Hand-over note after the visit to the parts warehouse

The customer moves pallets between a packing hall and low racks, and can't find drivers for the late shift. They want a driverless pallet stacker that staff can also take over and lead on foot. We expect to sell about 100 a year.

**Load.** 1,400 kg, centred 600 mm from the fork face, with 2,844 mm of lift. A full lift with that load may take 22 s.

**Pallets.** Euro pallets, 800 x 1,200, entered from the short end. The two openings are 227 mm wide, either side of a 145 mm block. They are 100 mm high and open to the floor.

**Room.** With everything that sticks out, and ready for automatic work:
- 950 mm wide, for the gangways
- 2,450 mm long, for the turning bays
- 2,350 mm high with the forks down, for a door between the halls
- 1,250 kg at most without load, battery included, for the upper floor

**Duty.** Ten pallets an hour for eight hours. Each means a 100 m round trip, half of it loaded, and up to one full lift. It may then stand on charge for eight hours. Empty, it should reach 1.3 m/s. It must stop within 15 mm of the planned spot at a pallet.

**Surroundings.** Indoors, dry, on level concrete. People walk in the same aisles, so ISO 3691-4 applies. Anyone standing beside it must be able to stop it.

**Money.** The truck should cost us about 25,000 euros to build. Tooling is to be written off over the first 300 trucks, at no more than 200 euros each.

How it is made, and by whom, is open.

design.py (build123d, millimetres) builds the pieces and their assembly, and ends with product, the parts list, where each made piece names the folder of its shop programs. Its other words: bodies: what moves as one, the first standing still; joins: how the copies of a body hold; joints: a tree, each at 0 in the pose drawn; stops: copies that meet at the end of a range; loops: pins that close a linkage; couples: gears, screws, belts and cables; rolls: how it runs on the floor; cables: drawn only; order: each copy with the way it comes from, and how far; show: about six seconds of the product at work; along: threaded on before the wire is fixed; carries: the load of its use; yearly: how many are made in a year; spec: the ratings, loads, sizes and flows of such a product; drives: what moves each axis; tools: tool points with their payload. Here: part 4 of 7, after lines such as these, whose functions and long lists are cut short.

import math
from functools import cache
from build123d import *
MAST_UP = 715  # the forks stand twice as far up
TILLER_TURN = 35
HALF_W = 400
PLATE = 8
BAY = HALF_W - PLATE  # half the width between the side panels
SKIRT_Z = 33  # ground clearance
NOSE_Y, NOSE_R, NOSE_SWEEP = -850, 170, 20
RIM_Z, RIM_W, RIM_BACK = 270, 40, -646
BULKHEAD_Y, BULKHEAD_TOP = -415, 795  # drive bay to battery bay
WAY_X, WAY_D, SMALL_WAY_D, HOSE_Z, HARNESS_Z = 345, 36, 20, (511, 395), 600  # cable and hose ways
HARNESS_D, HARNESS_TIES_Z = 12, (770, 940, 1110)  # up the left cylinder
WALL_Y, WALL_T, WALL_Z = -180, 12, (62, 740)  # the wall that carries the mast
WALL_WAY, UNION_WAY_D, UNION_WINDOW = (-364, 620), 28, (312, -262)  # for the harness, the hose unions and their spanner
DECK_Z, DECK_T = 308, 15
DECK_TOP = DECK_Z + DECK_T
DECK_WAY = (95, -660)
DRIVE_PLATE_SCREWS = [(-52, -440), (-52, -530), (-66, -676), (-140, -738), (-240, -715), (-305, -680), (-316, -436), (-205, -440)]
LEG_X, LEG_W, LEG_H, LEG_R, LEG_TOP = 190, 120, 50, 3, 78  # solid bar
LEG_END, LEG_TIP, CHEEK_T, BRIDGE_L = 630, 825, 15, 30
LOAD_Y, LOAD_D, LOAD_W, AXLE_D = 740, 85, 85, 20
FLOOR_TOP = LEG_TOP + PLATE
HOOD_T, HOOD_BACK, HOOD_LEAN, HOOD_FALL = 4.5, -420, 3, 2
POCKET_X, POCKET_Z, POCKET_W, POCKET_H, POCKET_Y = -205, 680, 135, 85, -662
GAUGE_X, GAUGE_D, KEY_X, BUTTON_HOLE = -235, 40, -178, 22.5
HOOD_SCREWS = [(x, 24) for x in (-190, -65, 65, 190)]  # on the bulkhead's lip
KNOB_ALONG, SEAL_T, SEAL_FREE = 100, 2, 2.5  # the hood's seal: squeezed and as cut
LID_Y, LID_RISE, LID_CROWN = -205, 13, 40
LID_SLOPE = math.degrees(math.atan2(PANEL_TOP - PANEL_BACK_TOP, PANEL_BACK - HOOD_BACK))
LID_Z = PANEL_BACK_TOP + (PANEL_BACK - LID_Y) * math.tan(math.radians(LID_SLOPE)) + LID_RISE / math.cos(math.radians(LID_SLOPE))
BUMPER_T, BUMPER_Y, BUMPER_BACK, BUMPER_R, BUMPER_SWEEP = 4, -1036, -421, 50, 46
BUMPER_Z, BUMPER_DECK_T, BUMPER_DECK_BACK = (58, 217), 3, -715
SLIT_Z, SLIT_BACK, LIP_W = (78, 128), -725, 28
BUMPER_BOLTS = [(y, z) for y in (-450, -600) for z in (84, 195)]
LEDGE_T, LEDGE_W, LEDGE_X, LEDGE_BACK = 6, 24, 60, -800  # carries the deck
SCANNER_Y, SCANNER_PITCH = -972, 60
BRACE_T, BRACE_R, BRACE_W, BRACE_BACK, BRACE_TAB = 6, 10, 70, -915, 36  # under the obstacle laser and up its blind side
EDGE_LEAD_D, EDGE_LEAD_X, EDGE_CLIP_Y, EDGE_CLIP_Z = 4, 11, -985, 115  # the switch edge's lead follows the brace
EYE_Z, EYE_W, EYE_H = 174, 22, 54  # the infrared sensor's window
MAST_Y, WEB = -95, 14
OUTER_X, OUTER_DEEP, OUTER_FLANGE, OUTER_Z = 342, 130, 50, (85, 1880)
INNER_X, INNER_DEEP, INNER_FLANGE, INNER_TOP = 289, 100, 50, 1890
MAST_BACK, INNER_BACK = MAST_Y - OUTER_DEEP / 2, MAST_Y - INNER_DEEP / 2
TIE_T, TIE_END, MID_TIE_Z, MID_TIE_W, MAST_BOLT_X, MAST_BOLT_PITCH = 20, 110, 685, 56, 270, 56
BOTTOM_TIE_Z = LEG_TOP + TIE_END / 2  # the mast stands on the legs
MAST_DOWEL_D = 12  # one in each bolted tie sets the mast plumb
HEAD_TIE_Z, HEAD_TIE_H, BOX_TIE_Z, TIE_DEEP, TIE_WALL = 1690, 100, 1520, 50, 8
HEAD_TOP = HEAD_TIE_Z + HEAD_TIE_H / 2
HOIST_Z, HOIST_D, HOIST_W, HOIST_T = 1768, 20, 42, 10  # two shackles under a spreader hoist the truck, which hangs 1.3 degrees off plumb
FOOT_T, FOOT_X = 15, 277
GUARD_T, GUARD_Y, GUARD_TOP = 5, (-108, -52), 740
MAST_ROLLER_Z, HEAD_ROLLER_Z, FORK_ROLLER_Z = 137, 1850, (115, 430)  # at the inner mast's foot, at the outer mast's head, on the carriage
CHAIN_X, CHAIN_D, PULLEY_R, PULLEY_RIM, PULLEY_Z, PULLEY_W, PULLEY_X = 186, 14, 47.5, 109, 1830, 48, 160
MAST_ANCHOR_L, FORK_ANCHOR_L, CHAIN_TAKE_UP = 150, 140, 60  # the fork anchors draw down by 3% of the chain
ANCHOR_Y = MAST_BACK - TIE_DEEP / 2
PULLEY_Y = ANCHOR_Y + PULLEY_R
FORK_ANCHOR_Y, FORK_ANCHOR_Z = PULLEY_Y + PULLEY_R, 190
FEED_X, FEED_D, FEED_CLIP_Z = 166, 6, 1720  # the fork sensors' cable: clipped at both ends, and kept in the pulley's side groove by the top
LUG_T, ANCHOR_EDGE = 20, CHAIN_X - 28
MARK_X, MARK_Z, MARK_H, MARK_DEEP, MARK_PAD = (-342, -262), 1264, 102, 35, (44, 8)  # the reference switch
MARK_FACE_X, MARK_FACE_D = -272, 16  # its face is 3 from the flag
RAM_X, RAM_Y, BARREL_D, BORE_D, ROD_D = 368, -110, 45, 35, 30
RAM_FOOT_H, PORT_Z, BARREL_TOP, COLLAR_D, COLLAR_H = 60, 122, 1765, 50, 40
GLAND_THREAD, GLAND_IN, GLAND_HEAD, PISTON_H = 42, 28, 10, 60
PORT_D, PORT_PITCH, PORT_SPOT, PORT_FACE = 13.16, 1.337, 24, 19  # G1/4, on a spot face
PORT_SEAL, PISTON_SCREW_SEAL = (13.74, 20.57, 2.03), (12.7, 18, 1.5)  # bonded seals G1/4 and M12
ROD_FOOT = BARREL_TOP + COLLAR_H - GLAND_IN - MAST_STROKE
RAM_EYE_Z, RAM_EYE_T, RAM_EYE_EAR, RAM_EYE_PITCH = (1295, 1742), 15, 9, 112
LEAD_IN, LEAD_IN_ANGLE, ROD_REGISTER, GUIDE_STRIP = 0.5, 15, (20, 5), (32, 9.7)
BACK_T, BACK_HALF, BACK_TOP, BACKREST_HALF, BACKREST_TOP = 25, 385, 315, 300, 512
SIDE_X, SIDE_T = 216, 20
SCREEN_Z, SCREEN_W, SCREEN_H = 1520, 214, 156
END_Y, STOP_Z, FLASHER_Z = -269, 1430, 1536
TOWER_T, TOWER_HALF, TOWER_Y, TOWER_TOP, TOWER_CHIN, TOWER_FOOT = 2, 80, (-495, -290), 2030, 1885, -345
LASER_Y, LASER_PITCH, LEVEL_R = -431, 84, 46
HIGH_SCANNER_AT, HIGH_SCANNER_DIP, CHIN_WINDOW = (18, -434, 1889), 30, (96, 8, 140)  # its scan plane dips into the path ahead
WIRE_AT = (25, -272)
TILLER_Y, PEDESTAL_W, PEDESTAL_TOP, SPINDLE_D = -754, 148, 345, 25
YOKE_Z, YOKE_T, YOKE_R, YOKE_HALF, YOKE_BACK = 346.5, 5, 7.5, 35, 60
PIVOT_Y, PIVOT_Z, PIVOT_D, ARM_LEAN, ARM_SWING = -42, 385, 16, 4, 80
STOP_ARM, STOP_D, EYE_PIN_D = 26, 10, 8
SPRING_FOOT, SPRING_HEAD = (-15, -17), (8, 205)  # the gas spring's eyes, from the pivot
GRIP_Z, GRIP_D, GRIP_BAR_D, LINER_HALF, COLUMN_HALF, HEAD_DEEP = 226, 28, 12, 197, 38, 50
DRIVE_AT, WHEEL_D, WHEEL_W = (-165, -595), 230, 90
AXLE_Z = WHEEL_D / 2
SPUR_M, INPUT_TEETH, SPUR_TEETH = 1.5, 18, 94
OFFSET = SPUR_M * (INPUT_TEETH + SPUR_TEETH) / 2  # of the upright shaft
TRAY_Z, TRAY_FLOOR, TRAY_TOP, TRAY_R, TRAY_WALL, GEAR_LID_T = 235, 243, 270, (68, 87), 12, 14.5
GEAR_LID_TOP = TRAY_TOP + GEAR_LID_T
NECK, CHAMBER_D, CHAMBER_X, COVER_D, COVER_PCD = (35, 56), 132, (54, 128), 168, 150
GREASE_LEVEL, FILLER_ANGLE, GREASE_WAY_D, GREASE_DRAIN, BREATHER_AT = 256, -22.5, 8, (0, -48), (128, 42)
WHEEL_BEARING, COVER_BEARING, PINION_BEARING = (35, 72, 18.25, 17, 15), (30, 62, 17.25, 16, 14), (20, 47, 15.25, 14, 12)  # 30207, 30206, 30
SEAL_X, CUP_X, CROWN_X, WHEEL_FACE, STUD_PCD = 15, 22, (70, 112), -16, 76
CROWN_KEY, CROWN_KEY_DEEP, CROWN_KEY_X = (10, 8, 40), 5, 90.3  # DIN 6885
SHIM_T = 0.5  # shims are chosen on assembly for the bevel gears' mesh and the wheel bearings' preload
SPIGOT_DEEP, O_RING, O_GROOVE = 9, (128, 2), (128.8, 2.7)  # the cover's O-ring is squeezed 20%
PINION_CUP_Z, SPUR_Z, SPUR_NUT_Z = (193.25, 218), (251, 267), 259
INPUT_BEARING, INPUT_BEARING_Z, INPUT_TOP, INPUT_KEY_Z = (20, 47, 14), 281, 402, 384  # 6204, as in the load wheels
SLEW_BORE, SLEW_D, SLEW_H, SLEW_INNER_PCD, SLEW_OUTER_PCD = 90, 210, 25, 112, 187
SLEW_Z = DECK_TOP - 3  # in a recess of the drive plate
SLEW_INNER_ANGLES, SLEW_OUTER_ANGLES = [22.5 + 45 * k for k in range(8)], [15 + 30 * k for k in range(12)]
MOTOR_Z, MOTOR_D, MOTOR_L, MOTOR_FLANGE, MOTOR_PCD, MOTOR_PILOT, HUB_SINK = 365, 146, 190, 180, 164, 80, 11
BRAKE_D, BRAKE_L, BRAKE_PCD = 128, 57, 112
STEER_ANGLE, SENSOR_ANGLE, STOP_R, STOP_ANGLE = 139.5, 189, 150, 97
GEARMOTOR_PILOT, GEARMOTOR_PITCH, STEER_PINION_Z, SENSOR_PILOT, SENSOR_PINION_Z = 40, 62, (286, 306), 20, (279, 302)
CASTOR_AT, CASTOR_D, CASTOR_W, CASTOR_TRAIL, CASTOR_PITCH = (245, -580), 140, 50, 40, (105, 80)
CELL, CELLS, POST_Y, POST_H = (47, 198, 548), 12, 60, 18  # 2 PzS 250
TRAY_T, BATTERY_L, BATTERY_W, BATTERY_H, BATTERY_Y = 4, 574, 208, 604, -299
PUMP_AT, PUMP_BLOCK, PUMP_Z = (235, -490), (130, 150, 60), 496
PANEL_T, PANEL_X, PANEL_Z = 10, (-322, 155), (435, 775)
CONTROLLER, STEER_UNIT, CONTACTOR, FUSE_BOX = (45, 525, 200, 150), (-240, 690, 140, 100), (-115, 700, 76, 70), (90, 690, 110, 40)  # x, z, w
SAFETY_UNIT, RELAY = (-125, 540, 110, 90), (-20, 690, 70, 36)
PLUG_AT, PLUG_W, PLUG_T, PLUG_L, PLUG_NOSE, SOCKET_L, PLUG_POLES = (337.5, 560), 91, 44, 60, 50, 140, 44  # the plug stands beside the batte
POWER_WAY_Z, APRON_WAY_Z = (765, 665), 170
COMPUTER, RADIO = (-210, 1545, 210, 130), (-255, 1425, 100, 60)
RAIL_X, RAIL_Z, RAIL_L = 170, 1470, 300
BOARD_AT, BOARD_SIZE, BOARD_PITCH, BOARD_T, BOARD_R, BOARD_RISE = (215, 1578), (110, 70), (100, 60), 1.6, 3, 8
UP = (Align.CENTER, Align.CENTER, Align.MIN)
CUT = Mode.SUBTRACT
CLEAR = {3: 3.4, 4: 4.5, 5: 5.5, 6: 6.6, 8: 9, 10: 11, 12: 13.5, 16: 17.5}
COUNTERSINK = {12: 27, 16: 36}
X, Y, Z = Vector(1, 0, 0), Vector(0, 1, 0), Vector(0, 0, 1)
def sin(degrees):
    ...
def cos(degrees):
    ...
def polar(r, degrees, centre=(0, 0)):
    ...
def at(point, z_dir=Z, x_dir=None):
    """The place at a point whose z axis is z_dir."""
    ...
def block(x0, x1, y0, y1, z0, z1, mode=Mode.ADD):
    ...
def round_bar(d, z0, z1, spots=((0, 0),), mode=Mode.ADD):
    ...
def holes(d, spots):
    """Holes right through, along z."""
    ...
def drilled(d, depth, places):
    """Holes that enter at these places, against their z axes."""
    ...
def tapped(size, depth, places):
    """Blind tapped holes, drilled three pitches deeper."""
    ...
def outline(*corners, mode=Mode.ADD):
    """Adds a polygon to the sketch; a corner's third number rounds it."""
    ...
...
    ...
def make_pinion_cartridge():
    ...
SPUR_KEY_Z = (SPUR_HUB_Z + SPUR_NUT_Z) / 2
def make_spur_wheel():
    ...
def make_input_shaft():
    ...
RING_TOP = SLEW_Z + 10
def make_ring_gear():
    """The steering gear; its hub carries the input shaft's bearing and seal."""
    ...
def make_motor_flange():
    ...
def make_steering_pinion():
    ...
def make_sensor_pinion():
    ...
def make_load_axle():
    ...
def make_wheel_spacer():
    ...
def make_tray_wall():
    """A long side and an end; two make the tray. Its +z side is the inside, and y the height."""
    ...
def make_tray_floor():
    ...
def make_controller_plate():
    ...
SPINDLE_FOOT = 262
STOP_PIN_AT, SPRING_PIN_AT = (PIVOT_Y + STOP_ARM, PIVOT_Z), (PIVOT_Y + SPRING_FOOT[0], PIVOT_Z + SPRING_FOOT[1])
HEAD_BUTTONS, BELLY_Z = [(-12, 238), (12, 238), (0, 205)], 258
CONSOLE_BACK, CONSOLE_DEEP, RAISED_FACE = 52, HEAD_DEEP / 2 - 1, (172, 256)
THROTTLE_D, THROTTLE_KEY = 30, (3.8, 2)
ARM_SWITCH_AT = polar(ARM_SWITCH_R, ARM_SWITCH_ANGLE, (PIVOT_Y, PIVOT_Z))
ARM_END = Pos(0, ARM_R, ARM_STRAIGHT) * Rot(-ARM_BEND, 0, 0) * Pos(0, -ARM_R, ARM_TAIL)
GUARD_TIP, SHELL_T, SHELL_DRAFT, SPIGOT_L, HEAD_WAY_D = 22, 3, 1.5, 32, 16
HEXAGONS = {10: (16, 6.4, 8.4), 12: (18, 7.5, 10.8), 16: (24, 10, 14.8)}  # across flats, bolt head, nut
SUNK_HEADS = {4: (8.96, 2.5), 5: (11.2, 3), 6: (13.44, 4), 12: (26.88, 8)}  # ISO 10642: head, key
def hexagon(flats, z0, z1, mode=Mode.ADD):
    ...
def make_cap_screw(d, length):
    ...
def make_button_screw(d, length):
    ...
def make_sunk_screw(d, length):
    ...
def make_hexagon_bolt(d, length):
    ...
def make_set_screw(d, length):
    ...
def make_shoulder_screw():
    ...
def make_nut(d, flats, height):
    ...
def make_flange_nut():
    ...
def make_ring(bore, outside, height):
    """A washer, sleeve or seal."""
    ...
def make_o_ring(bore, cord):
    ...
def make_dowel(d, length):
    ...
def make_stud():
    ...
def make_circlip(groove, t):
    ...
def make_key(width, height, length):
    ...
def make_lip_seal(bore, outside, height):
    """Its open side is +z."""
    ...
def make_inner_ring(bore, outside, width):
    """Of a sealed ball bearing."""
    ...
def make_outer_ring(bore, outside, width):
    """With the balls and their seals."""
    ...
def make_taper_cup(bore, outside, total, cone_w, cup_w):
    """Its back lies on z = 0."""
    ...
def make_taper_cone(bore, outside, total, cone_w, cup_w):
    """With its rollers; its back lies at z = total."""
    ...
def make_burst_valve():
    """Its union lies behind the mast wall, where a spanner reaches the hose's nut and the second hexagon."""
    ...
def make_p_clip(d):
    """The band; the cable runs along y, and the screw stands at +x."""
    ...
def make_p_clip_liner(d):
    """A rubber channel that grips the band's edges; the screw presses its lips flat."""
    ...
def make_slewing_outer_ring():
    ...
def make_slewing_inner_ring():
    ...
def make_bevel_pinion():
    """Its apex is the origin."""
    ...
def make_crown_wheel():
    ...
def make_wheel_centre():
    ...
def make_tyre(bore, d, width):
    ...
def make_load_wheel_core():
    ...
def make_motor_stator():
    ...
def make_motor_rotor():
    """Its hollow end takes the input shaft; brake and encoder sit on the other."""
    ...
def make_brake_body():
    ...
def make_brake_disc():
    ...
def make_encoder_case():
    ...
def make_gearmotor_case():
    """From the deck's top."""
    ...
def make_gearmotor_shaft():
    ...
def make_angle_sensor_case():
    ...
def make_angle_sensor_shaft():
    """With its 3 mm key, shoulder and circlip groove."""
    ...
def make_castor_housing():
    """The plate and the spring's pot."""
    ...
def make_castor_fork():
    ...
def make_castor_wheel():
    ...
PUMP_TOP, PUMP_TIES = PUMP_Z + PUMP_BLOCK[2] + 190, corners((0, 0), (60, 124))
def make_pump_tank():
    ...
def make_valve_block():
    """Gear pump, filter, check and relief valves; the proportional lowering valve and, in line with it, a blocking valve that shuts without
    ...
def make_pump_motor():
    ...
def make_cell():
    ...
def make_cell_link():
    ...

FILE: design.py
@cache
def make_pole_screw():
    with BuildPart() as screw:
        turned((0, -20), (10, -20, 0.6), (10, 0), (0, 0))
        hexagon(22, 0, 12)
    return screw.part


@cache
def make_cable_lug():
    with BuildPart() as lug:
        Cylinder(12, 5, align=UP)
        block(0, 34, -6, 6, 0, 5)
        block(18, 40, -7.5, 7.5, 0, 15)
        Hole(CLEAR[10] / 2)
    return lug.part


def boxed(unit, count, deep, hole, base=5, studs=()):
    """A case on its base plate, with ears at both ends and studs on top."""
    x, z, w, h = unit
    Box(w, h, base, align=UP)
    with BuildSketch(Plane.XY.offset(base)) as case:
        RectangleRounded(w - 30, h, 5)
    extrude(case.sketch, deep - base)
    holes(hole, [(a - x, b - z) for a, b in ears(unit, count)])
    if studs:
        round_bar(8, deep, deep + 12, studs)


CONTROLLER_STUDS = [(x, 50) for x in (-66, -40, -14, 14, 40, 66)]  # U, V, W, B+, B-, pump
CONTROLLER_DEEP, STEER_DEEP, CONTACTOR_DEEP, FUSE_DEEP, SAFETY_DEEP, RELAY_DEEP = 58, 40, 62, 28, 35, 40


@cache
def make_drive_controller():
    with BuildPart() as unit:
        boxed(CONTROLLER, 4, CONTROLLER_DEEP, CLEAR[5], 10, CONTROLLER_STUDS)
        block(-45, 45, -62, -34, CONTROLLER_DEEP, CONTROLLER_DEEP + 14)  # keyed 35-way socket
    return unit.part


@cache
def make_steering_controller():
    with BuildPart() as unit:
        boxed(STEER_UNIT, 4, STEER_DEEP, CLEAR[5], 10)
        block(-45, 45, -42, -20, STEER_DEEP, STEER_DEEP + 12)
    return unit.part


@cache
def make_contactor():
    with BuildPart() as unit:
        boxed(CONTACTOR, 2, CONTACTOR_DEEP, CLEAR[5], 10, [(0, 20), (0, -20)])
    return unit.part


@cache
def make_fuse_holder():
    with BuildPart() as unit:
        boxed(FUSE_BOX, 2, FUSE_DEEP, CLEAR[5], 10, [(-28, 0), (28, 0)])
    return unit.part


@cache
def make_control_relay():
    """Its four blades lie in a keyed socket on its front."""
    with BuildPart() as unit:
        boxed(RELAY, 2, RELAY_DEEP, CLEAR[5], 10)
    return unit.part


@cache
def make_safety_module():
    """Its keyed sockets lie along the top and the bottom."""
    with BuildPart() as unit:
        boxed(SAFETY_UNIT, 2, SAFETY_DEEP, CLEAR[5], 10)
    return unit.part

@cache
def make_battery_socket():
    """DIN 43589, 320 A. Its back lies on the mast wall, its mouth at y = 0 looks up, and its cables leave at the bottom."""
    with BuildPart() as socket:
        block(-PLUG_W / 2, PLUG_W / 2, -SOCKET_L, 0, 0, PLUG_T)
        fillet(socket.edges().filter_by(Axis.Y), 5)
        block(6 - PLUG_W / 2, PLUG_W / 2 - 6, -PLUG_NOSE, 0, 6, PLUG_T - 6, mode=CUT)
        tapped(6, 12, [at((0, z - PLUG_AT[1], 0), -Z) for _, z in PLUG_SCREWS])
    return socket.part


@cache
def make_battery_plug():
    """The battery's half; it pulls up by its handle."""
    with BuildPart() as plug:
        block(-PLUG_W / 2, PLUG_W / 2, 0, PLUG_L, 1, PLUG_T)
        fillet(plug.edges().filter_by(Axis.Y), 5)
        block(6.3 - PLUG_W / 2, PLUG_W / 2 - 6.3, 1 - PLUG_NOSE, 0, 6.3, PLUG_T - 6.3)
        with BuildSketch(Plane.XY.offset(PLUG_T)):
            outline(*mirrored((25, 15, 5), (PLUG_W / 2, PLUG_L, 10), (PLUG_W / 2, PLUG_L + 50, 12)))
            with Locations((0, PLUG_L + 22)):
                SlotOverall(PLUG_W - 18, 28, mode=CUT)
        extrude(amount=10)
    return plug.part


ISOLATOR_DEEP = 84


@cache
def make_isolator():
    """The emergency battery switch, from the underside of the bulkhead's lip."""
    with BuildPart() as switch:
        block(-40, 40, -14, 14, -4, 0)
        block(-24, 24, -28, 28, -ISOLATOR_DEEP + 12, 0)
        round_bar(8, -ISOLATOR_DEEP, 12 - ISOLATOR_DEEP, [(s * 13, 0) for s in (1, -1)])
        round_bar(14, 0, 20)
        round_bar(10, 20, 32)
        holes(CLEAR[5], [(x, 0) for x, _ in ISOLATOR_SCREWS])
    return switch.part


@cache
def make_isolator_knob():
    with BuildPart() as knob:
        turned((10, 20), (28, 20), (28, 28), (50, 32), (50, 44, 4), (0, 46), (0, 36), (10, 36))
    return knob.part


@cache
def make_computer():
    with BuildPart() as unit:
        boxed(COMPUTER, 4, 58, CLEAR[4], 4)
        with GridLocations(12, 0, 14, 1):
            with Locations((0, 0, 58)):
                Box(7, COMPUTER[3], 16, mode=CUT)
    return unit.part


@cache
def make_radio():
    with BuildPart() as unit:
        boxed(RADIO, 2, 28, CLEAR[4], 4)
    return unit.part


@cache
def make_rail():
    """TH 35 x 7.5."""
    with BuildPart() as rail:
        with BuildSketch(Plane.YZ):
            outline(*mirrored((13.5, 0), (13.5, 6.5), (17.5, 6.5), (17.5, 7.5), (12.5, 7.5), (12.5, 1)))
        extrude(amount=RAIL_L / 2, both=True)
        holes(CLEAR[4], [(x - RAIL_X, 0) for x, _ in RAIL_SCREWS])
    return rail.part


@cache
def make_rail_unit(w, h, deep):
    """A module that clips on the rail, with its terminals stepped back."""
    with BuildPart() as unit:
        with BuildSketch(Plane.YZ):
            outline(*mirrored((17.5, 7.5), (17.5, 6.5), (17, 6.5), (18, 4), (19, 4), (19, 7.5), (h / 2, 7.5), (h / 2, 0.75 * deep), (h / 2 - 16, 0.75 * deep), (h / 2 - 16, deep)))
        extrude(amount=w / 2, both=True)
    return unit.part


@cache
def make_standoff():
    with BuildPart() as post:
        hexagon(5.5, 0, BOARD_RISE)
        round_bar(3, -4, 0)
        drilled(3, 6, [Pos(0, 0, BOARD_RISE)])
    return post.part


@cache
def make_push_button():
    with BuildPart() as button:
        turned((0, -14), (22, -14), (22, 0), (30, 0), (30, 10, 1.5), (23, 10), (23, 9), (22, 9), (22, 12, 1), (0, 12))
    return button.part


@cache
def make_key_switch():
    with BuildPart() as switch:
        turned((0, -14), (22, -14), (22, 0), (30, 0), (30, 10, 1.5), (18, 10), (18, 14), (0, 14))
        block(-1.2, 1.2, -11, 11, 14, 36)
    return switch.part


@cache
def make_gauge():
    with BuildPart() as gauge:
        turned((0, -14), (22, -14), (22, 0), (GAUGE_D + 12, 0), (GAUGE_D + 12, 10, 2), (GAUGE_D, 10), (GAUGE_D, 8), (0, 8))
    return gauge.part


@cache
def make_contact_block():
    """With the ring that screws on a 22 mm body from behind."""
    with BuildPart() as contacts:
        round_bar(29, -14, 0)
        block(-15, 15, -19, 19, -44, -14)
        drilled(22, 14, [Pos(0, 0, 0)])
    return contacts.part


@cache
def make_stop_body():
    with BuildPart() as body:
        turned((0, -14), (22, -14), (22, 0), (62, 0), (62, 1.5), (30, 1.5), (30, 11, 1), (18, 11), (18, 4), (0, 4))
    return body.part


@cache
def make_stop_head():
    with BuildPart() as head:
        turned((0, 9), (18, 9), (18, 17), (40, 17, 1.5), (40, 32), (0, 32))
        fillet(head.edges().sort_by(Axis.Z)[-1], 8)
    return head.part


@cache
def make_flasher():
    with BuildPart() as lamp:
        Box(58, 96, 18, align=UP)
        fillet(lamp.edges().filter_by(lambda e: e.center().Z > 1), 7)
        with Locations((0, 0, 18)), GridLocations(21, 20, 2, 4):
            Cone(9, 5, 2, align=UP)  # a lens over each LED
        tapped(4, 8, [at((0, z - FLASHER_Z, 0), -Z) for _, z in FLASHER_SCREWS])
    return lamp.part


STACK_BASE, STACK_LAMP = 40, 44


@cache
def make_stack_base():
    with BuildPart() as base:
        turned((0, -14), (22, -14), (22, 0), (36, 0), (36, 8), (24, 14), (24, STACK_BASE - 12), (38, STACK_BASE - 8), (38, STACK_BASE), (0, STACK_BASE))
    return base.part


@cache
def make_stack_lamp(height):
    with BuildPart() as lamp:
        turned((0, 0), (38, 0, 1), (38, height, 1), (0, height))
    return lamp.part


@cache
def make_aerial():
    with BuildPart() as aerial:
        turned((0, -10), (12, -10), (12, 0), (18, 0), (18, 12, 2), (10, 12), (8, 112, 2), (0, 112))
    return aerial.part


@cache
def make_gland():
    with BuildPart() as gland:
        turned((0, -10), (25, -10), (25, 0), (0, 0))
        hexagon(30, 0, 6)
        turned((0, 6), (28, 6), (28, 16), (22, 22), (0, 22))
        Hole(9)
    return gland.part


@cache
def make_grommet():
    """The sheet lies from z = 0 down."""
    with BuildPart() as grommet:
        with Locations((0, 0, 1), (0, 0, -TOWER_T - 1)):
            Cylinder(12.5, 2)
        fillet(grommet.edges(), 0.8)
        round_bar(20, -TOWER_T, 0)
        Hole(7.5)
        fillet(grommet.edges().filter_by(GeomType.CIRCLE).filter_by(lambda e: abs(e.radius - 7.5) < 0.01), 0.4)
    return grommet.part


@cache
def make_cable_bush(hole, bore, length):
    """The plate lies from z = 0 down."""
    with BuildPart() as bush:
        turned((bore, -length), (hole + 0.4, -length, 1), (hole + 0.4, 0), (hole + 6, 0), (hole + 6, 2, 0.5), (bore, 2, 1))
    return bush.part


HARNESS_Y = RAM_Y - (BARREL_D + HARNESS_D) / 2 - 0.5


@cache
def make_cable_tie():
    """Round the harness, at the origin, and a barrel."""
    span, t = RAM_Y - HARNESS_Y, 1.3
    with BuildPart() as tie:
        with BuildSketch():
            egg(HARNESS_D / 2 + 0.2 + t, BARREL_D / 2 + t, span)
            egg(HARNESS_D / 2 + 0.2, BARREL_D / 2, span, CUT)
        extrude(amount=4.8)
        block(span + BARREL_D / 2 + 0.3, span + BARREL_D / 2 + 6, -4, 4, -1.4, 6.2)
    return tie.part


@cache
def make_screen_case():
    with BuildPart() as case:
        with BuildSketch():
            RectangleRounded(SCREEN_W, SCREEN_H, 5)
        extrude(amount=9)
        chamfer(case.faces().sort_by(Axis.Z)[-1].edges(), 2)
        block(19 - SCREEN_W / 2, SCREEN_W / 2 - 19, 12 - SCREEN_H / 2, SCREEN_H / 2 - 12, -36, 0)
        block(-79, 79, -53, 53, 6, 9, mode=CUT)
        drilled(4, 7, [at((x, z - SCREEN_Z, 0), -Z) for x, z in SCREEN_SCREWS])
    return case.part


@cache
def make_screen_glass():
    with BuildPart() as glass:
        block(-78, 78, -52, 52, 6, 8)
    return glass.part


@cache
def make_laser_base():
    with BuildPart() as base:
        with BuildSketch():
            RectangleRounded(106, 106, 10)
        extrude(amount=32)
        chamfer(base.faces().sort_by(Axis.Z)[-1].edges(), 3)
        with Locations(*[(x, y - LASER_Y, 32) for x, y in LASER_SCREWS]):
            CounterBoreHole(CLEAR[5] / 2, 5, 22)
        holes(5, LEVEL_SCREWS)
    return base.part


@cache
def make_scanner_head(d, height):
    with BuildPart() as head:
        turned((0, 0), (d, 0), (d, height - 7), (d + 2, height - 7), (d + 2, height, 3), (0, height))
    return head.part


@cache
def make_high_scanner_case():
    """From its seat toward its head."""
    with BuildPart() as case:
        with BuildSketch():
            RectangleRounded(92, 70, 7)
        extrude(amount=5)
        round_bar(69, 5, HIGH_SCANNER_L)
        holes(CLEAR[4], HIGH_SCANNER_SCREWS)
    return case.part


SCANNER_H = BUMPER_Z[1] - SLIT_Z[1]


@cache
def make_obstacle_scanner_case():
    """It hangs under the bumper's deck."""
    with BuildPart() as case:
        with BuildSketch():
            RectangleRounded(80, 80, 9)
        extrude(amount=-SCANNER_H)
        tapped(5, 10, [Pos(x, y - SCANNER_Y) for x, y in SCANNER_SCREWS])
    return case.part


@cache
def make_infrared_sensor():
    half, top = EYE_W / 2 - 1, BUMPER_Z[1]
    with BuildPart() as eye:
        block(-half, half, BUMPER_Y + BUMPER_T + 1, BUMPER_Y + 22, EYE_Z - EYE_H / 2, top)
        block(-24, 24, BUMPER_Y + BUMPER_T + 2, BUMPER_Y + 22, top - 13, top)
        block(-half, half, BUMPER_Y + 0.5, BUMPER_Y + 10, EYE_Z - EYE_H / 2 + 1, EYE_Z + EYE_H / 2 - 1)
        tapped(4, 9, [Pos(x, y, top) for x, y in EYE_SCREWS])
    return eye.part


@cache
def make_switch_edge():
    with BuildPart() as edge:
        with BuildSketch():
            bow(*BUMPER, inset=-7)
            bow(*BUMPER, mode=CUT)
            behind(BUMPER_Y + 150)
        extrude(amount=SLIT_Z[0] - BUMPER_Z[0] - 2)
    return edge.part


@cache
def make_wire_encoder():
    """It hangs under the plinth; the wire leaves at the origin."""
    with BuildPart() as unit:
        block(-32, 32, -18, 44, -62, 0)
        fillet(unit.edges().filter_by(Axis.Z), 4)
        round_bar(12, 0, 14)
        tapped(4, 9, [Pos(x - WIRE_AT[0], y - WIRE_AT[1]) for x, y in ENCODER_SCREWS])
    return unit.part


@cache
def make_reference_switch():
    """From the upright's back; y is the height. Its face looks past the upright at the flag."""
    low, high, pad = MARK_Z - MARK_H / 2, MARK_Z + MARK_H / 2, MARK_PAD[1]
    with BuildPart() as switch:
        block(*MARK_X, low, high, pad, MARK_DEEP)
        fillet(switch.edges().filter_by(Axis.Z), 5)
        round_bar(MARK_FACE_D, 0, pad, [(MARK_FACE_X, MARK_Z)])
        with Locations(*[(*spot, MARK_DEEP) for spot in MARK_SCREWS]):
            CounterBoreHole(CLEAR[5] / 2, 5, MARK_DEEP - pad - 9)
    return switch.part


@cache
def make_tip_sensor():
    with BuildPart() as eye:
        block(-16, 16, -10, 30, -18, 0)
        tapped(4, 9, [Pos(x, 0) for x, _ in TIP_SCREWS])
    return eye.part


@cache
def make_pallet_sensor():
    with BuildPart() as eye:
        Box(52, 22, 4, align=UP)
        block(-12, 12, -11, 11, 0, 36)
        holes(CLEAR[4], [(x, 0) for x, _ in PALLET_SENSOR_SCREWS])
    return eye.part


# Bought units of the tiller

SPRING_TOP = Vector(0, PIVOT_Y, PIVOT_Z) + Vector(0, *SPRING_HEAD).rotate(Axis.X, ARM_LEAN)
SPRING_LOW = Vector(0, *SPRING_PIN_AT)
SPRING_L = (SPRING_TOP - SPRING_LOW).length


def spring_eye(z):
    with Locations(at((0, 0, z), X)):
        Cylinder(8, 10)
        Cylinder(EYE_PIN_D / 2 + 0.05, 10, mode=CUT)


@cache
def make_gas_spring_tube():
    """From the rod's eye, along z."""
    with BuildPart() as tube:
        turned((10.2, 90), (22, 90, 2), (22, SPRING_L - 22, 3), (9, SPRING_L - 22), (9, SPRING_L - 6), (0, SPRING_L - 6), (0, SPRING_L - 30), (10.2, SPRING_L - 30))
        spring_eye(SPRING_L)
    return tube.part


@cache
def make_gas_spring_rod():
    with BuildPart() as rod:
        round_bar(9.98, 6, 130)
        spring_eye(0)
    return rod.part


@cache
def make_swivel_ring():
    with BuildPart() as ring:
        turned((SPINDLE_D, 0), (39, 0), (39, 8), (63.7, 8), (63.7, 18), (SPINDLE_D, 18))
        drilled(4, 8, [at((0, -19.5, 4), -Y)])
    return ring.part


@cache
def make_swivel_reader():
    """It hangs under the deck."""
    with BuildPart() as reader:
        block(-9, 9, -20, 20, -34, 0)
        holes(CLEAR[4], [(0, y - TILLER_Y) for _, y in READER_SCREWS])
    return reader.part


@cache
def make_throttle_case():
    """Its collars lie inside the console's walls, and its keys in their seam."""
    d, (wide, high), collar = THROTTLE_D, THROTTLE_KEY, COLUMN_HALF - SHELL_T - 0.7
    with BuildPart() as case:
        turned((18.1, -COLUMN_HALF), (d, -COLUMN_HALF, 0.5), (d, COLUMN_HALF, 0.5), (18.1, COLUMN_HALF), (18.1, 10), (25, 10), (25, -10), (18.1, -10))
        for s in (1, -1):
            turned((d - 2, s * collar), (d + 2 * high, s * collar), (d + 2 * high, s * (collar - 3)), (d - 2, s * (collar - 3)))
            block(-wide / 2, wide / 2, d / 2 - 1, d / 2 + high, s * collar, s * (COLUMN_HALF - 0.5))
    return case.part


@cache
def make_throttle_rotor():
    end = COLUMN_HALF + 22
    with BuildPart() as rotor:
        turned((GRIP_BAR_D + 0.4, -end), (18, -end, 0.5), (18, -9.95), (24.9, -9.95), (24.9, 9.95), (18, 9.95), (18, end, 0.5), (GRIP_BAR_D + 0.4, end))
        for s in (1, -1):
            block(-10, 10, 8, 10, s * (COLUMN_HALF + 1), s * end, mode=CUT)
    return rotor.part


@cache
def make_grip():
    long = LINER_HALF - 20 - COLUMN_HALF - 38
    with BuildPart() as grip:
        turned((GRIP_BAR_D - 0.4, 0), (GRIP_D - 4, 0, 2), (GRIP_D, 0.4 * long), (GRIP_D - 2, long, 1), (GRIP_BAR_D - 0.4, long))
    return grip.part


@cache
def make_small_button(stem):
    with BuildPart() as button:
        turned((0, -16), (12, -16), (12, 0), (17, 0), (17, 2), (8, 2), (8, 2 + stem, 0.5), (0, 2 + stem))
    return button.part


# Places

SIDES = (1, -1)
FLIP = Rot(180, 0, 0)


def up(z):
    return Pos(0, 0, z)


def sideways(x, t):
    """For a plate t thick that is sketched in (y, z) and whose middle lies at x."""
    return at((x - t / 2, 0, 0), X)


def facing(y, x=0, z=0):
    """Looks toward the tiller; its y is up."""
    return at((x, y, z), -Y)


def forward(y, x=0, z=0):
    """Looks toward the fork tips; its y is up."""
    return at((x, y, z), Y, -X)


def outward(x, y, z):
    """On both sides, each looking out."""
    return [at((s * x, y, z), X * s) for s in SIDES]


def key_place(d, depth, z):
    return at((d / 2 - depth, 0, z), X, Z)


MAST, FORKS = up(MAST_UP), up(2 * MAST_UP)
LOAD_AXLES = [at((s * LEG_X, LOAD_Y, LOAD_D / 2), X) for s in SIDES]
LOAD_ENDS = [axle * turn for axle in LOAD_AXLES for turn in (Rot(), FLIP)]
CHEEKS_X = [s * LEG_X + k * (LEG_W - CHEEK_T) / 2 for s in SIDES for k in SIDES]
RAMS = [Pos(s * RAM_X, RAM_Y) for s in SIDES]
RAM_TOP = BARREL_TOP + COLLAR_H
MAST_ROLLERS = [MAST * place for place in outward(INNER_X, MAST_Y, MAST_ROLLER_Z)]
HEAD_ROLLERS = [place * FLIP for place in outward(OUTER_X - WEB, MAST_Y, HEAD_ROLLER_Z)]
FORK_ROLLERS = [FORKS * place for z in FORK_ROLLER_Z for place in outward(SIDE_X + SIDE_T, MAST_Y, z)]
ROLLERS = MAST_ROLLERS + FORK_ROLLERS + HEAD_ROLLERS
HEAD_SUNK = (COUNTERSINK[12] - SUNK_HEADS[12][0]) / 2
PULLEYS = [MAST * place for place in outward(PULLEY_X, PULLEY_Y, PULLEY_Z)]
PULLEY_SEATS = [place * up(z) for place in PULLEYS for z in (PULLEY_STEP, PULLEY_STEP + PULLEY_SPAN - PULLEY_BEARING[2])]
NUT_H, SMALL_WASHER_T = HEXAGONS[16][2], 1.6
FIXED_ANCHOR_Z, FORK_ANCHOR_TOP = HEAD_TOP + NUT_H, FORK_ANCHOR_Z + LUG_T + NUT_H + CHAIN_TAKE_UP
DRIVE = Pos(*DRIVE_AT)
AXLE, UPRIGHT, ROTOR = DRIVE * ON_AXLE, DRIVE * Pos(OFFSET, 0), DRIVE * Rot(0, 0, 180 / INPUT_TEETH)
COVER_SEAT = AXLE * up(CROWN_X[1] + COVER_BEARING[2]) * FLIP
PINION_SEATS = [UPRIGHT * up(PINION_CUP_Z[0]) * FLIP, UPRIGHT * up(PINION_CUP_Z[1])]
BRAKE_Z = MOTOR_Z + MOTOR_L
STEER, ANGLE = Pos(*STEER_AT) * Rot(0, 0, STEER_ANGLE), Pos(*ANGLE_AT) * Rot(0, 0, SENSOR_ANGLE)
CASTOR, PUMP, BATTERY = Pos(*CASTOR_AT), Pos(*PUMP_AT), Pos(0, BATTERY_Y, FLOOR_TOP)
CELLS_X, POST_Z = [(k - (CELLS - 1) / 2) * CELL[0] for k in range(CELLS)], FLOOR_TOP + TRAY_T + CELL[2] + POST_H
PANEL_Y, BAY_Y = BULKHEAD_Y - PANEL_T, BULKHEAD_Y + PLATE
LID = Pos(0, LID_Y, LID_Z) * Rot(-LID_SLOPE, 0, 0)
RAIL_UNITS = [(95, 110, 96, 110), (175, 40, 96, 100), (250, 100, 60, 45)]  # x, width, height, depth
HIGH_SCANNER = at(HIGH_SCANNER_AT, (0, sin(HIGH_SCANNER_DIP), -cos(HIGH_SCANNER_DIP)), X)
PEDESTAL = Pos(0, TILLER_Y)
TILLER = PEDESTAL * Rot(0, 0, TILLER_TURN)
ARM = TILLER * Pos(0, PIVOT_Y, PIVOT_Z) * Rot(ARM_LEAN, 0, 0)
HEAD = ARM * ARM_END
GRIP = HEAD * at((0, 0, GRIP_Z), X)
GRIP_ENDS = [GRIP, GRIP * Rot(0, 180, 0)]
BELLY = HEAD * facing(-CONSOLE_DEEP, 0, BELLY_Z)
ARM_SWITCH = TILLER * at((-YOKE_HALF, *ARM_SWITCH_AT), X)
GAS_SPRING = TILLER * at(SPRING_LOW, SPRING_TOP - SPRING_LOW, X)
SWIVEL_RING_Z = SPINDLE_FOOT + 4
CABLE_WAYS = [*[facing(BULKHEAD_Y, x, z) for x, z in BULKHEAD_WAYS], facing(WALL_Y - WALL_T, *WALL_WAY), Pos(*DECK_WAY, DECK_TOP), FORKS * facing(-BACK_T, 0, SENSOR_WAY_Z)]
SMALL_WAYS = [facing(NOSE_Y, 0, APRON_WAY_Z), forward(BRACE_BACK, 0, APRON_WAY_Z), *[facing(BULKHEAD_Y, x, z) for x, z in POWER_WAYS]]
PLUG = facing(WALL_Y - WALL_T, *PLUG_AT)
EDGE_CLIPS = [at((EDGE_LEAD_X, EDGE_CLIP_Y, BRACE_Z), -Z, -X), at((EDGE_LEAD_X, BRACE_BACK, EDGE_CLIP_Z), Y, -X)]
FEED_CLIPS = [facing(MAST_BACK - TIE_DEEP, FEED_X, FEED_CLIP_Z), FORKS * at((ANCHOR_EDGE, FORK_ANCHOR_Y, FORK_ANCHOR_Z + LUG_T / 2), -X, Y)]

if __name__ == "__main__":
    assembly = Compound(children=[
        facing(BAY_Y) * make_bulkhead(),  # Bulkhead-1
        *[sideways(s * (HALF_W - PLATE / 2), PLATE) * make_side_panel() for s in SIDES],  # Side panel
        up(SKIRT_Z) * make_apron(),  # Apron-1
        up(RIM_Z - PLATE) * make_nose_rim(),  # Nose rim-1
        sideways(0, DECK_T) * make_nose_post(),  # Nose post-1
        facing(WALL_Y) * make_mast_wall(),  # Mast wall-1
        forward(WALL_Y) * make_wall_band(),  # Wall band-1
        up(LEG_TOP) * make_battery_floor(),  # Battery floor-1
        *[BATTERY * Pos(s * (BATTERY_L / 2 + 11), 0) * make_battery_stop() for s in SIDES],  # Battery stop
        up(DECK_Z) * make_deck(),  # Deck-1
        up(DECK_TOP) * make_drive_frame(),  # Drive frame-1
        up(DECK_Z) * make_drive_plate(),  # Drive plate-1
        *[Pos(*spot, DECK_TOP + DECK_T) * make_cap_screw(10, 30) for spot in DRIVE_PLATE_SCREWS],  # Drive plate screw
        *[forward(BAY_Y, s * LEG_X, LEG_TOP - LEG_H / 2) * make_leg() for s in SIDES],  # Leg
        *[sideways(x, CHEEK_T) * make_leg_cheek() for x in CHEEKS_X],  # Leg cheek
        *[Pos(s * LEG_X, y, LEG_TOP - CHEEK_T) * make_leg_bridge() for s in SIDES for y in (LEG_END + BRIDGE_L / 2, LEG_TIP - BRIDGE_L / 2 - 6)],  # Leg bridge
        *[sideways(s * (BAY - PLATE / 2), PLATE) * make_lid_lug() for s in SIDES],  # Lid lug
        *[place * make_cable_bush(WAY_D, 30, 15) for place in CABLE_WAYS],  # Cable bush
        *[place * make_cable_bush(SMALL_WAY_D, 15, 10) for place in SMALL_WAYS],  # Small cable bush
        *[place * make_load_axle() for place in LOAD_AXLES],  # Load axle
        *[place * make_load_wheel_core() for place in LOAD_AXLES],  # Load wheel core
        *[place * make_tyre(62, LOAD_D, LOAD_W) for place in LOAD_AXLES],  # Load tyre
        *[place * up(LOAD_W / 2 - INPUT_BEARING[2]) * make_inner_ring(*INPUT_BEARING) for place in LOAD_ENDS],  # Load bearing inner ring
        *[place * up(LOAD_W / 2 - INPUT_BEARING[2]) * make_outer_ring(*INPUT_BEARING) for place in LOAD_ENDS],  # Load bearing outer ring
        *[place * up(LOAD_W / 2) * make_wheel_spacer() for place in LOAD_ENDS],  # Wheel spacer
        *[Pos(x, LOAD_Y, (LOAD_D + AXLE_D) / 2 + 20) * make_set_screw(8, 20) for x in CHEEKS_X],  # Axle set screw
        CASTOR * make_castor_housing(),  # Castor housing-1
        CASTOR * make_castor_fork(),  # Castor fork-1
        CASTOR * at((0, -CASTOR_TRAIL, CASTOR_D / 2), X) * make_castor_wheel(),  # Castor wheel-1
        *[Pos(*spot, DECK_Z - 8) * FLIP * make_cap_screw(10, 20) for spot in CASTOR_BOLTS],  # Castor screw
        DRIVE * make_gear_housing(),  # Gear housing-1
        AXLE * up(SEAL_X) * make_lip_seal(40, 62, 7),  # Wheel seal-1
        AXLE * up(CUP_X) * make_taper_cup(*WHEEL_BEARING),  # Wheel bearing cup-1
        AXLE * up(CUP_X) * make_taper_cone(*WHEEL_BEARING),  # Wheel bearing cone-1
        AXLE * make_wheel_shaft(),  # Wheel shaft-1
        AXLE * up(CUP_X + WHEEL_BEARING[2]) * make_crown_spacer(),  # Crown spacer-1
        AXLE * up(CROWN_X[0] - SHIM_T) * make_ring(35.1, 45, SHIM_T),  # Crown shim-1
        AXLE * key_place(32, CROWN_KEY_DEEP, CROWN_KEY_X) * make_key(*CROWN_KEY),  # Crown key-1
        AXLE * up(OFFSET) * make_crown_wheel(),  # Crown wheel-1
        COVER_SEAT * make_taper_cup(*COVER_BEARING),  # Cover bearing cup-1
        COVER_SEAT * make_taper_cone(*COVER_BEARING),  # Cover bearing cone-1
        AXLE * up(CROWN_X[1] + COVER_BEARING[3]) * make_end_washer(),  # End washer-1
        AXLE * up(CROWN_X[1] + COVER_BEARING[3] + 5) * make_hexagon_bolt(10, 25),  # End bolt-1
        AXLE * make_side_cover(),  # Side cover-1
        COVER_SEAT * FLIP * make_ring(50.1, 61.9, SHIM_T),  # Cover shim-1
        AXLE * up(O_RING_X) * make_o_ring(*O_RING),  # Cover O-ring-1
        *[AXLE * Pos(*spot, CHAMBER_X[1] + 10) * make_cap_screw(8, 20) for spot in COVER_SCREWS],  # Cover screw
        *[place * make_set_screw(10, 8) for place in (AXLE * Pos(*GREASE_DRAIN, CHAMBER_X[1] + 10), DRIVE * FILLER)],  # Grease plug
        *[AXLE * Pos(*spot, WHEEL_FACE + 14) * make_stud() for spot in STUDS],  # Wheel stud
        AXLE * make_wheel_centre(),  # Drive wheel centre-1
        AXLE * make_tyre(190, WHEEL_D, WHEEL_W),  # Drive tyre-1
        *[AXLE * Pos(*spot, WHEEL_FACE - 12) * FLIP * make_flange_nut() for spot in STUDS],  # Wheel nut
        UPRIGHT * make_pinion_cartridge(),  # Pinion cartridge-1
        *[place * make_taper_cup(*PINION_BEARING) for place in PINION_SEATS],  # Pinion bearing cup
        *[place * make_taper_cone(*PINION_BEARING) for place in PINION_SEATS],  # Pinion bearing cone
        *[DRIVE * Pos(*spot, TRAY_FLOOR + 5) * make_sunk_screw(6, 16) for spot in CARTRIDGE_SCREWS],  # Cartridge screw
        UPRIGHT * up(AXLE_Z) * make_bevel_pinion(),  # Bevel pinion-1
        PINION_SEATS[0] * up(PINION_BEARING[2]) * make_ring(20.1, 28, SHIM_T),  # Pinion shim-1
        UPRIGHT * key_place(20, 3.5, SPUR_KEY_Z) * make_key(6, 6, 20),  # Spur key-1
        UPRIGHT * make_spur_wheel(),  # Spur wheel-1
        UPRIGHT * up(SPUR_NUT_Z) * make_nut(16, 24, 8),  # Spur nut-1
        *[DRIVE * Pos(*spot, TRAY_TOP - 10) * make_dowel(6, 20) for spot in RIM_DOWELS],  # Lid dowel
        DRIVE * up(TRAY_TOP) * make_gear_lid(),  # Gear lid-1
        *[DRIVE * Pos(*spot, GEAR_LID_TOP - 6.5) * make_cap_screw(6, 20) for spot in RIM_SCREWS],  # Gear lid screw
        DRIVE * Pos(*BREATHER_AT, GEAR_LID_TOP) * make_set_screw(10, 8),  # Breather plug-1
        DRIVE * Pos(STOP_R, 0, TRAY_TOP) * make_dowel(12, 32),  # Steering pin-1

        *[Pos(*spot, DECK_TOP - 36) * make_dowel(12, 36) for spot in STEER_STOPS],  # Steering stop
        DRIVE * Pos(*HUB_DOWEL, GEAR_LID_TOP - 12) * make_dowel(8, 24),  # Hub dowel-1
        ROTOR * make_input_shaft(),  # Input shaft-1
        ROTOR * up(INPUT_BEARING_Z) * make_inner_ring(*INPUT_BEARING),  # Input bearing inner ring-1
        DRIVE * up(INPUT_BEARING_Z) * make_outer_ring(*INPUT_BEARING),  # Input bearing outer ring-1
        ROTOR * up(INPUT_BEARING_Z + INPUT_BEARING[2]) * make_circlip(19, 1.2),  # Input circlip-1
        ROTOR * key_place(19, 3.5, INPUT_KEY_Z) * make_key(6, 6, 28),  # Motor key-1
        DRIVE * make_ring_gear(),  # Ring gear-1
        DRIVE * up(RING_TOP) * FLIP * make_lip_seal(20, 35, 7),  # Input seal-1
        DRIVE * up(SLEW_Z) * make_slewing_outer_ring(),  # Slewing outer ring-1
        DRIVE * up(SLEW_Z) * make_slewing_inner_ring(),  # Slewing inner ring-1
        *[DRIVE * Pos(*polar(SLEW_OUTER_PCD / 2, a), SLEW_Z + SLEW_H - 9) * make_cap_screw(8, 25) for a in SLEW_OUTER_ANGLES],  # Slewing screw
        DRIVE * make_motor_flange(),  # Motor flange-1
        *[DRIVE * Pos(*spot, MOTOR_Z - HUB_SINK) * make_cap_screw(8, 80) for spot in HUB_SCREWS],  # Hub screw
        DRIVE * up(MOTOR_Z) * make_motor_stator(),  # Traction stator-1
        ROTOR * up(MOTOR_Z) * make_motor_rotor(),  # Traction rotor-1
        *[DRIVE * Pos(*spot, MOTOR_Z + 12) * make_cap_screw(8, 25) for spot in MOTOR_SCREWS],  # Motor screw
        DRIVE * up(BRAKE_Z) * make_brake_body(),  # Brake body-1
        ROTOR * up(BRAKE_Z) * make_brake_disc(),  # Brake disc-1
        *[DRIVE * Pos(*spot, BRAKE_Z + BRAKE_L) * make_cap_screw(6, 70) for spot in BRAKE_SCREWS],  # Brake screw
        DRIVE * up(BRAKE_Z + BRAKE_L) * make_encoder_case(),  # Speed encoder case-1
        ROTOR * up(BRAKE_Z + BRAKE_L + 7) * make_ring(10, 42, 6),  # Speed encoder disc-1
        *[DRIVE * Pos(0, s * 33, BRAKE_Z + BRAKE_L + 3) * make_cap_screw(3, 8) for s in SIDES],  # Speed encoder screw
        STEER * up(DECK_TOP) * make_gearmotor_case(),  # Steering motor-1
        STEER * up(DECK_TOP) * make_gearmotor_shaft(),  # Steering motor shaft-1
        *[Pos(*spot, DECK_TOP + 8) * make_cap_screw(6, 20) for spot in GEARMOTOR_SCREWS],  # Steering motor screw
        STEER * make_steering_pinion(),  # Steering pinion-1
        STEER * up(STEER_PINION_Z[0] + 3) * make_circlip(13.4, 1),  # Steering circlip-1
        ANGLE * up(DECK_TOP) * make_angle_sensor_case(),  # Angle sensor-1
        ANGLE * up(DECK_TOP) * make_angle_sensor_shaft(),  # Angle sensor shaft-1
        *[Pos(*spot, DECK_TOP + 3) * make_cap_screw(4, 12) for spot in ANGLE_SCREWS],  # Angle sensor screw
        ANGLE * make_sensor_pinion(),  # Sensor pinion-1
        ANGLE * up(SENSOR_PINION_Z[0] - 1) * make_circlip(9.6, 1),  # Sensor circlip-1
        PUMP * make_pump_tank(),  # Oil tank-1
        PUMP * make_valve_block(),  # Valve block-1
        PUMP * make_pump_motor(),  # Pump motor-1
        *[facing(BULKHEAD_Y - PUMP_BLOCK[1], x, z) * make_ring(8.4, 16, SMALL_WASHER_T) for x, z in PUMP_BOLTS],  # Pump washer
        *[facing(BULKHEAD_Y - PUMP_BLOCK[1] - SMALL_WASHER_T, x, z) * make_cap_screw(8, 160) for x, z in PUMP_BOLTS],  # Pump screw
        *[PUMP * Pos(*spot, PUMP_Z + PUMP_BLOCK[2] + 8) * make_cap_screw(6, 80) for spot in PUMP_TIES],  # Pump tie screw
        facing(BULKHEAD_Y) * make_controller_plate(),  # Controller plate-1
        *[facing(PANEL_Y, x, z) * make_cap_screw(6, 16) for x, z in PANEL_SCREWS],  # Controller plate screw
        facing(PANEL_Y, *CONTROLLER[:2]) * make_drive_controller(),  # Drive controller-1
        facing(PANEL_Y, *STEER_UNIT[:2]) * make_steering_controller(),  # Steering controller-1
        facing(PANEL_Y, *CONTACTOR[:2]) * make_contactor(),  # Main contactor-1
        facing(PANEL_Y, *FUSE_BOX[:2]) * make_fuse_holder(),  # Fuse holder-1
        facing(PANEL_Y, *SAFETY_UNIT[:2]) * make_safety_module(),  # Safety module-1
        facing(PANEL_Y, *RELAY[:2]) * make_control_relay(),  # Control relay-1
        *[facing(PANEL_Y - 10, x, z) * make_ring(5.3, 10, 1) for x, z in UNIT_SCREWS],  # Controller washer
        *[facing(PANEL_Y - 11, x, z) * make_cap_screw(5, 20) for x, z in UNIT_SCREWS],  # Controller screw
        lip_place(0, KNOB_ALONG, -PLATE) * make_isolator(),  # Battery switch-1
        lip_place(0, KNOB_ALONG, -PLATE) * make_isolator_knob(),  # Battery switch knob-1
        *[lip_place(x, along, -PLATE - 4) * FLIP * make_cap_screw(5, 12) for x, along in ISOLATOR_SCREWS],  # Battery switch screw
        *[BATTERY * Rot(0, 0, a) * facing(BATTERY_W / 2) * make_tray_wall() for a in (0, 180)],  # Tray wall
        BATTERY * make_tray_floor(),  # Tray floor-1
        *[BATTERY * Pos(x, 0, TRAY_T) * make_cell() for x in CELLS_X],  # Cell
        *[Pos(x + CELL[0] / 2, BATTERY_Y + POST_Y * (-1) ** k, POST_Z) * make_cell_link() for k, x in enumerate(CELLS_X[:-1])],  # Cell link
        *[Pos(x, BATTERY_Y - POST_Y, POST_Z) * Rot(0, 0, 90) * make_cable_lug() for x in (CELLS_X[-1], CELLS_X[0])],  # Battery lug
        *[Pos(x, BATTERY_Y + s * POST_Y, POST_Z + 5) * make_pole_screw() for x in CELLS_X for s in SIDES],  # Pole screw
        PLUG * make_battery_socket(),  # Battery socket-1
        PLUG * make_battery_plug(),  # Battery plug-1
        *[forward(WALL_Y, x, z) * make_cap_screw(6, 20) for x, z in PLUG_SCREWS],  # Plug screw
        LID * make_battery_lid(),  # Battery lid-1
        *[place * make_shoulder_screw() for place in outward(BAY + 4.5, LID_Y, LID_Z)],  # Lid pivot
        LIP.location * make_hood_seal(),  # Hood seal-1
        Pos() * make_hood(),  # Hood-1
        *[lip_place(x, along, SEAL_T + HOOD_T) * make_ring(6.4, 18, SMALL_WASHER_T) for x, along in HOOD_SCREWS],  # Hood washer
        *[lip_place(x, along, SEAL_T + HOOD_T + SMALL_WASHER_T) * make_button_screw(6, 16) for x, along in HOOD_SCREWS],  # Hood screw
        facing(DIAL_FACE, GAUGE_X, POCKET_Z) * make_gauge(),  # Battery gauge-1
        facing(DIAL_FACE, KEY_X, POCKET_Z) * make_key_switch(),  # Key switch-1
        *[facing(POCKET_Y, x, POCKET_Z) * make_contact_block() for x in (GAUGE_X, KEY_X)],  # Dial contact block
        Pos() * make_bumper_band(),  # Bumper band-1
        Pos() * make_bumper_rail(),  # Bumper rail-1
        up(BUMPER_Z[1]) * make_bumper_deck(),  # Bumper deck-1
        *[at((0, 0, BUMPER_Z[1] - LEDGE_T * (s > 0)), Z * s) * make_bumper_ledge() for s in SIDES],  # Bumper ledge
        *[Pos(*spot, BUMPER_Z[1] + BUMPER_DECK_T) * make_button_screw(5, 10) for spot in BUMPER_DECK_SCREWS],  # Bumper deck screw
        up(SLIT_Z[0] - BUMPER_T) * make_bumper_lip(),  # Bumper lip-1
        Pos() * make_bumper_brace(),  # Bumper brace-1
        *[place * make_button_screw(8, 12) for y, z in BUMPER_BOLTS for place in outward(BUMPER[0], y, z)],  # Bumper screw
        up(BUMPER_Z[0] + 1) * make_switch_edge(),  # Switch edge-1
        *[place * make_p_clip(EDGE_LEAD_D) for place in EDGE_CLIPS],  # Edge lead clip
        *[place * make_p_clip_liner(EDGE_LEAD_D) for place in EDGE_CLIPS],  # Edge clip liner
        *[place * Pos(P_CLIP_REACH[EDGE_LEAD_D], 0, P_CLIP_LEGS) * make_button_screw(5, 8) for place in EDGE_CLIPS],  # Edge clip screw
        Pos(0, SCANNER_Y, BUMPER_Z[1]) * make_obstacle_scanner_case(),  # Obstacle laser-1
        Pos(0, SCANNER_Y, SLIT_Z[1]) * FLIP * make_scanner_head(70, 45),  # Obstacle laser head-1
        *[Pos(*spot, BUMPER_Z[1] + BUMPER_DECK_T) * make_button_screw(5, 10) for spot in SCANNER_SCREWS],  # Obstacle laser screw
        Pos() * make_infrared_sensor(),  # Infrared sensor-1
        *[Pos(*spot, BUMPER_Z[1] + BUMPER_DECK_T) * make_button_screw(4, 10) for spot in EYE_SCREWS],  # Infrared sensor screw
        *[at((s * OUTER_X, MAST_Y, OUTER_Z[0]), Z, Y * s) * make_outer_upright() for s in SIDES],  # Outer upright
        facing(MAST_BACK, 0, BOTTOM_TIE_Z) * make_bottom_tie(),  # Bottom tie-1
        facing(MAST_BACK, 0, MID_TIE_Z) * make_middle_tie(),  # Middle tie-1
        at((0, ANCHOR_Y, BOX_TIE_Z), X) * make_box_tie(),  # Box tie-1
        at((0, ANCHOR_Y, HEAD_TIE_Z), X) * make_head_tie(),  # Head tie-1
        *[sideways(s * (OUTER_X + HOIST_T / 2), HOIST_T) * make_hoisting_lug() for s in SIDES],  # Hoisting lug
        *[at((s * OUTER_X, MAST_Y, OUTER_Z[0] - FOOT_T * (s > 0)), Z * s) * make_mast_foot() for s in SIDES],  # Mast foot
        *[at((s * RAM_X, RAM_Y, z + RAM_EYE_T * (s < 0)), Z * s) * make_cylinder_eye() for z in RAM_EYE_Z for s in SIDES],  # Cylinder eye
        *[place * make_cap_screw(6, 16) for z in RAM_EYE_Z for k in SIDES for place in outward(OUTER_X + RAM_EYE_EAR, MAST_Y + k * RAM_EYE_PITCH / 2, z + RAM_EYE_T / 2)],  # Cylinder eye screw
        *[at((0, GUARD_Y[1], (OUTER_Z[0] + GUARD_TOP) / 2), -Y, X * s) * make_cylinder_guard() for s in SIDES],  # Cylinder guard
        *[forward(WALL_Y - WALL_T, 0, z) * make_dowel(MAST_DOWEL_D, 24) for z in (BOTTOM_TIE_Z, MID_TIE_Z)],  # Mast dowel
        *[forward(MAST_BACK - HEAD_SUNK, x, z) * make_sunk_screw(12, 30) for x, z in MAST_BOLTS],  # Mast bolt
        facing(MAST_BACK) * make_switch_pad(),  # Switch pad-1
        facing(MAST_BACK) * make_reference_switch(),  # Reference switch-1
        *[facing(MAST_BACK - MARK_PAD[1] - 9, x, z) * make_cap_screw(5, 16) for x, z in MARK_SCREWS],  # Reference switch screw
        *[ram * up(OUTER_Z[0]) * make_cylinder_foot() for ram in RAMS],  # Cylinder foot
        *[ram * up(BARREL_FOOT) * make_cylinder_barrel() for ram in RAMS],  # Cylinder barrel
        *[ram * up(BARREL_TOP) * make_cylinder_collar() for ram in RAMS],  # Cylinder collar
        *[ram * up(RAM_TOP) * Rot(0, 0, 90) * make_cylinder_gland() for ram in RAMS],  # Cylinder gland
        *[ram * up(RAM_TOP + GLAND_HEAD - 5) * make_ring(ROD_D, 38, 5) for ram in RAMS],  # Rod wiper
        *[ram * up(OUTER_Z[0] - FOOT_T) * FLIP * make_cap_screw(12, 30) for ram in RAMS],  # Cylinder foot screw
        *[ram * facing(-PORT_FACE, 0, PORT_Z) * make_ring(*PORT_SEAL) for ram in RAMS],  # Port seal
        *[ram * facing(-PORT_FACE - PORT_SEAL[2], 0, PORT_Z) * make_burst_valve() for ram in RAMS],  # Burst valve
        *[at((-RAM_X, HARNESS_Y, z), Z, Y) * make_cable_tie() for z in HARNESS_TIES_Z],  # Harness tie
        *[MAST * ram * up(ROD_FOOT) * make_cylinder_rod() for ram in RAMS],  # Cylinder rod
        *[MAST * ram * up(ROD_FOOT) * make_piston() for ram in RAMS],  # Piston
        *[MAST * ram * up(ROD_FOOT - 24) * FLIP * make_lip_seal(25, BORE_D + 1.4, 7) for ram in RAMS],  # Piston seal
        *[MAST * ram * up(ROD_FOOT + GUIDE_Z) * make_ring(GUIDE_STRIP[0], BORE_D - 0.06, GUIDE_STRIP[1]) for ram in RAMS],  # Guide strip
        *[MAST * ram * up(ROD_FOOT - PISTON_H + 14) * FLIP * make_ring(*PISTON_SCREW_SEAL) for ram in RAMS],  # Piston screw seal
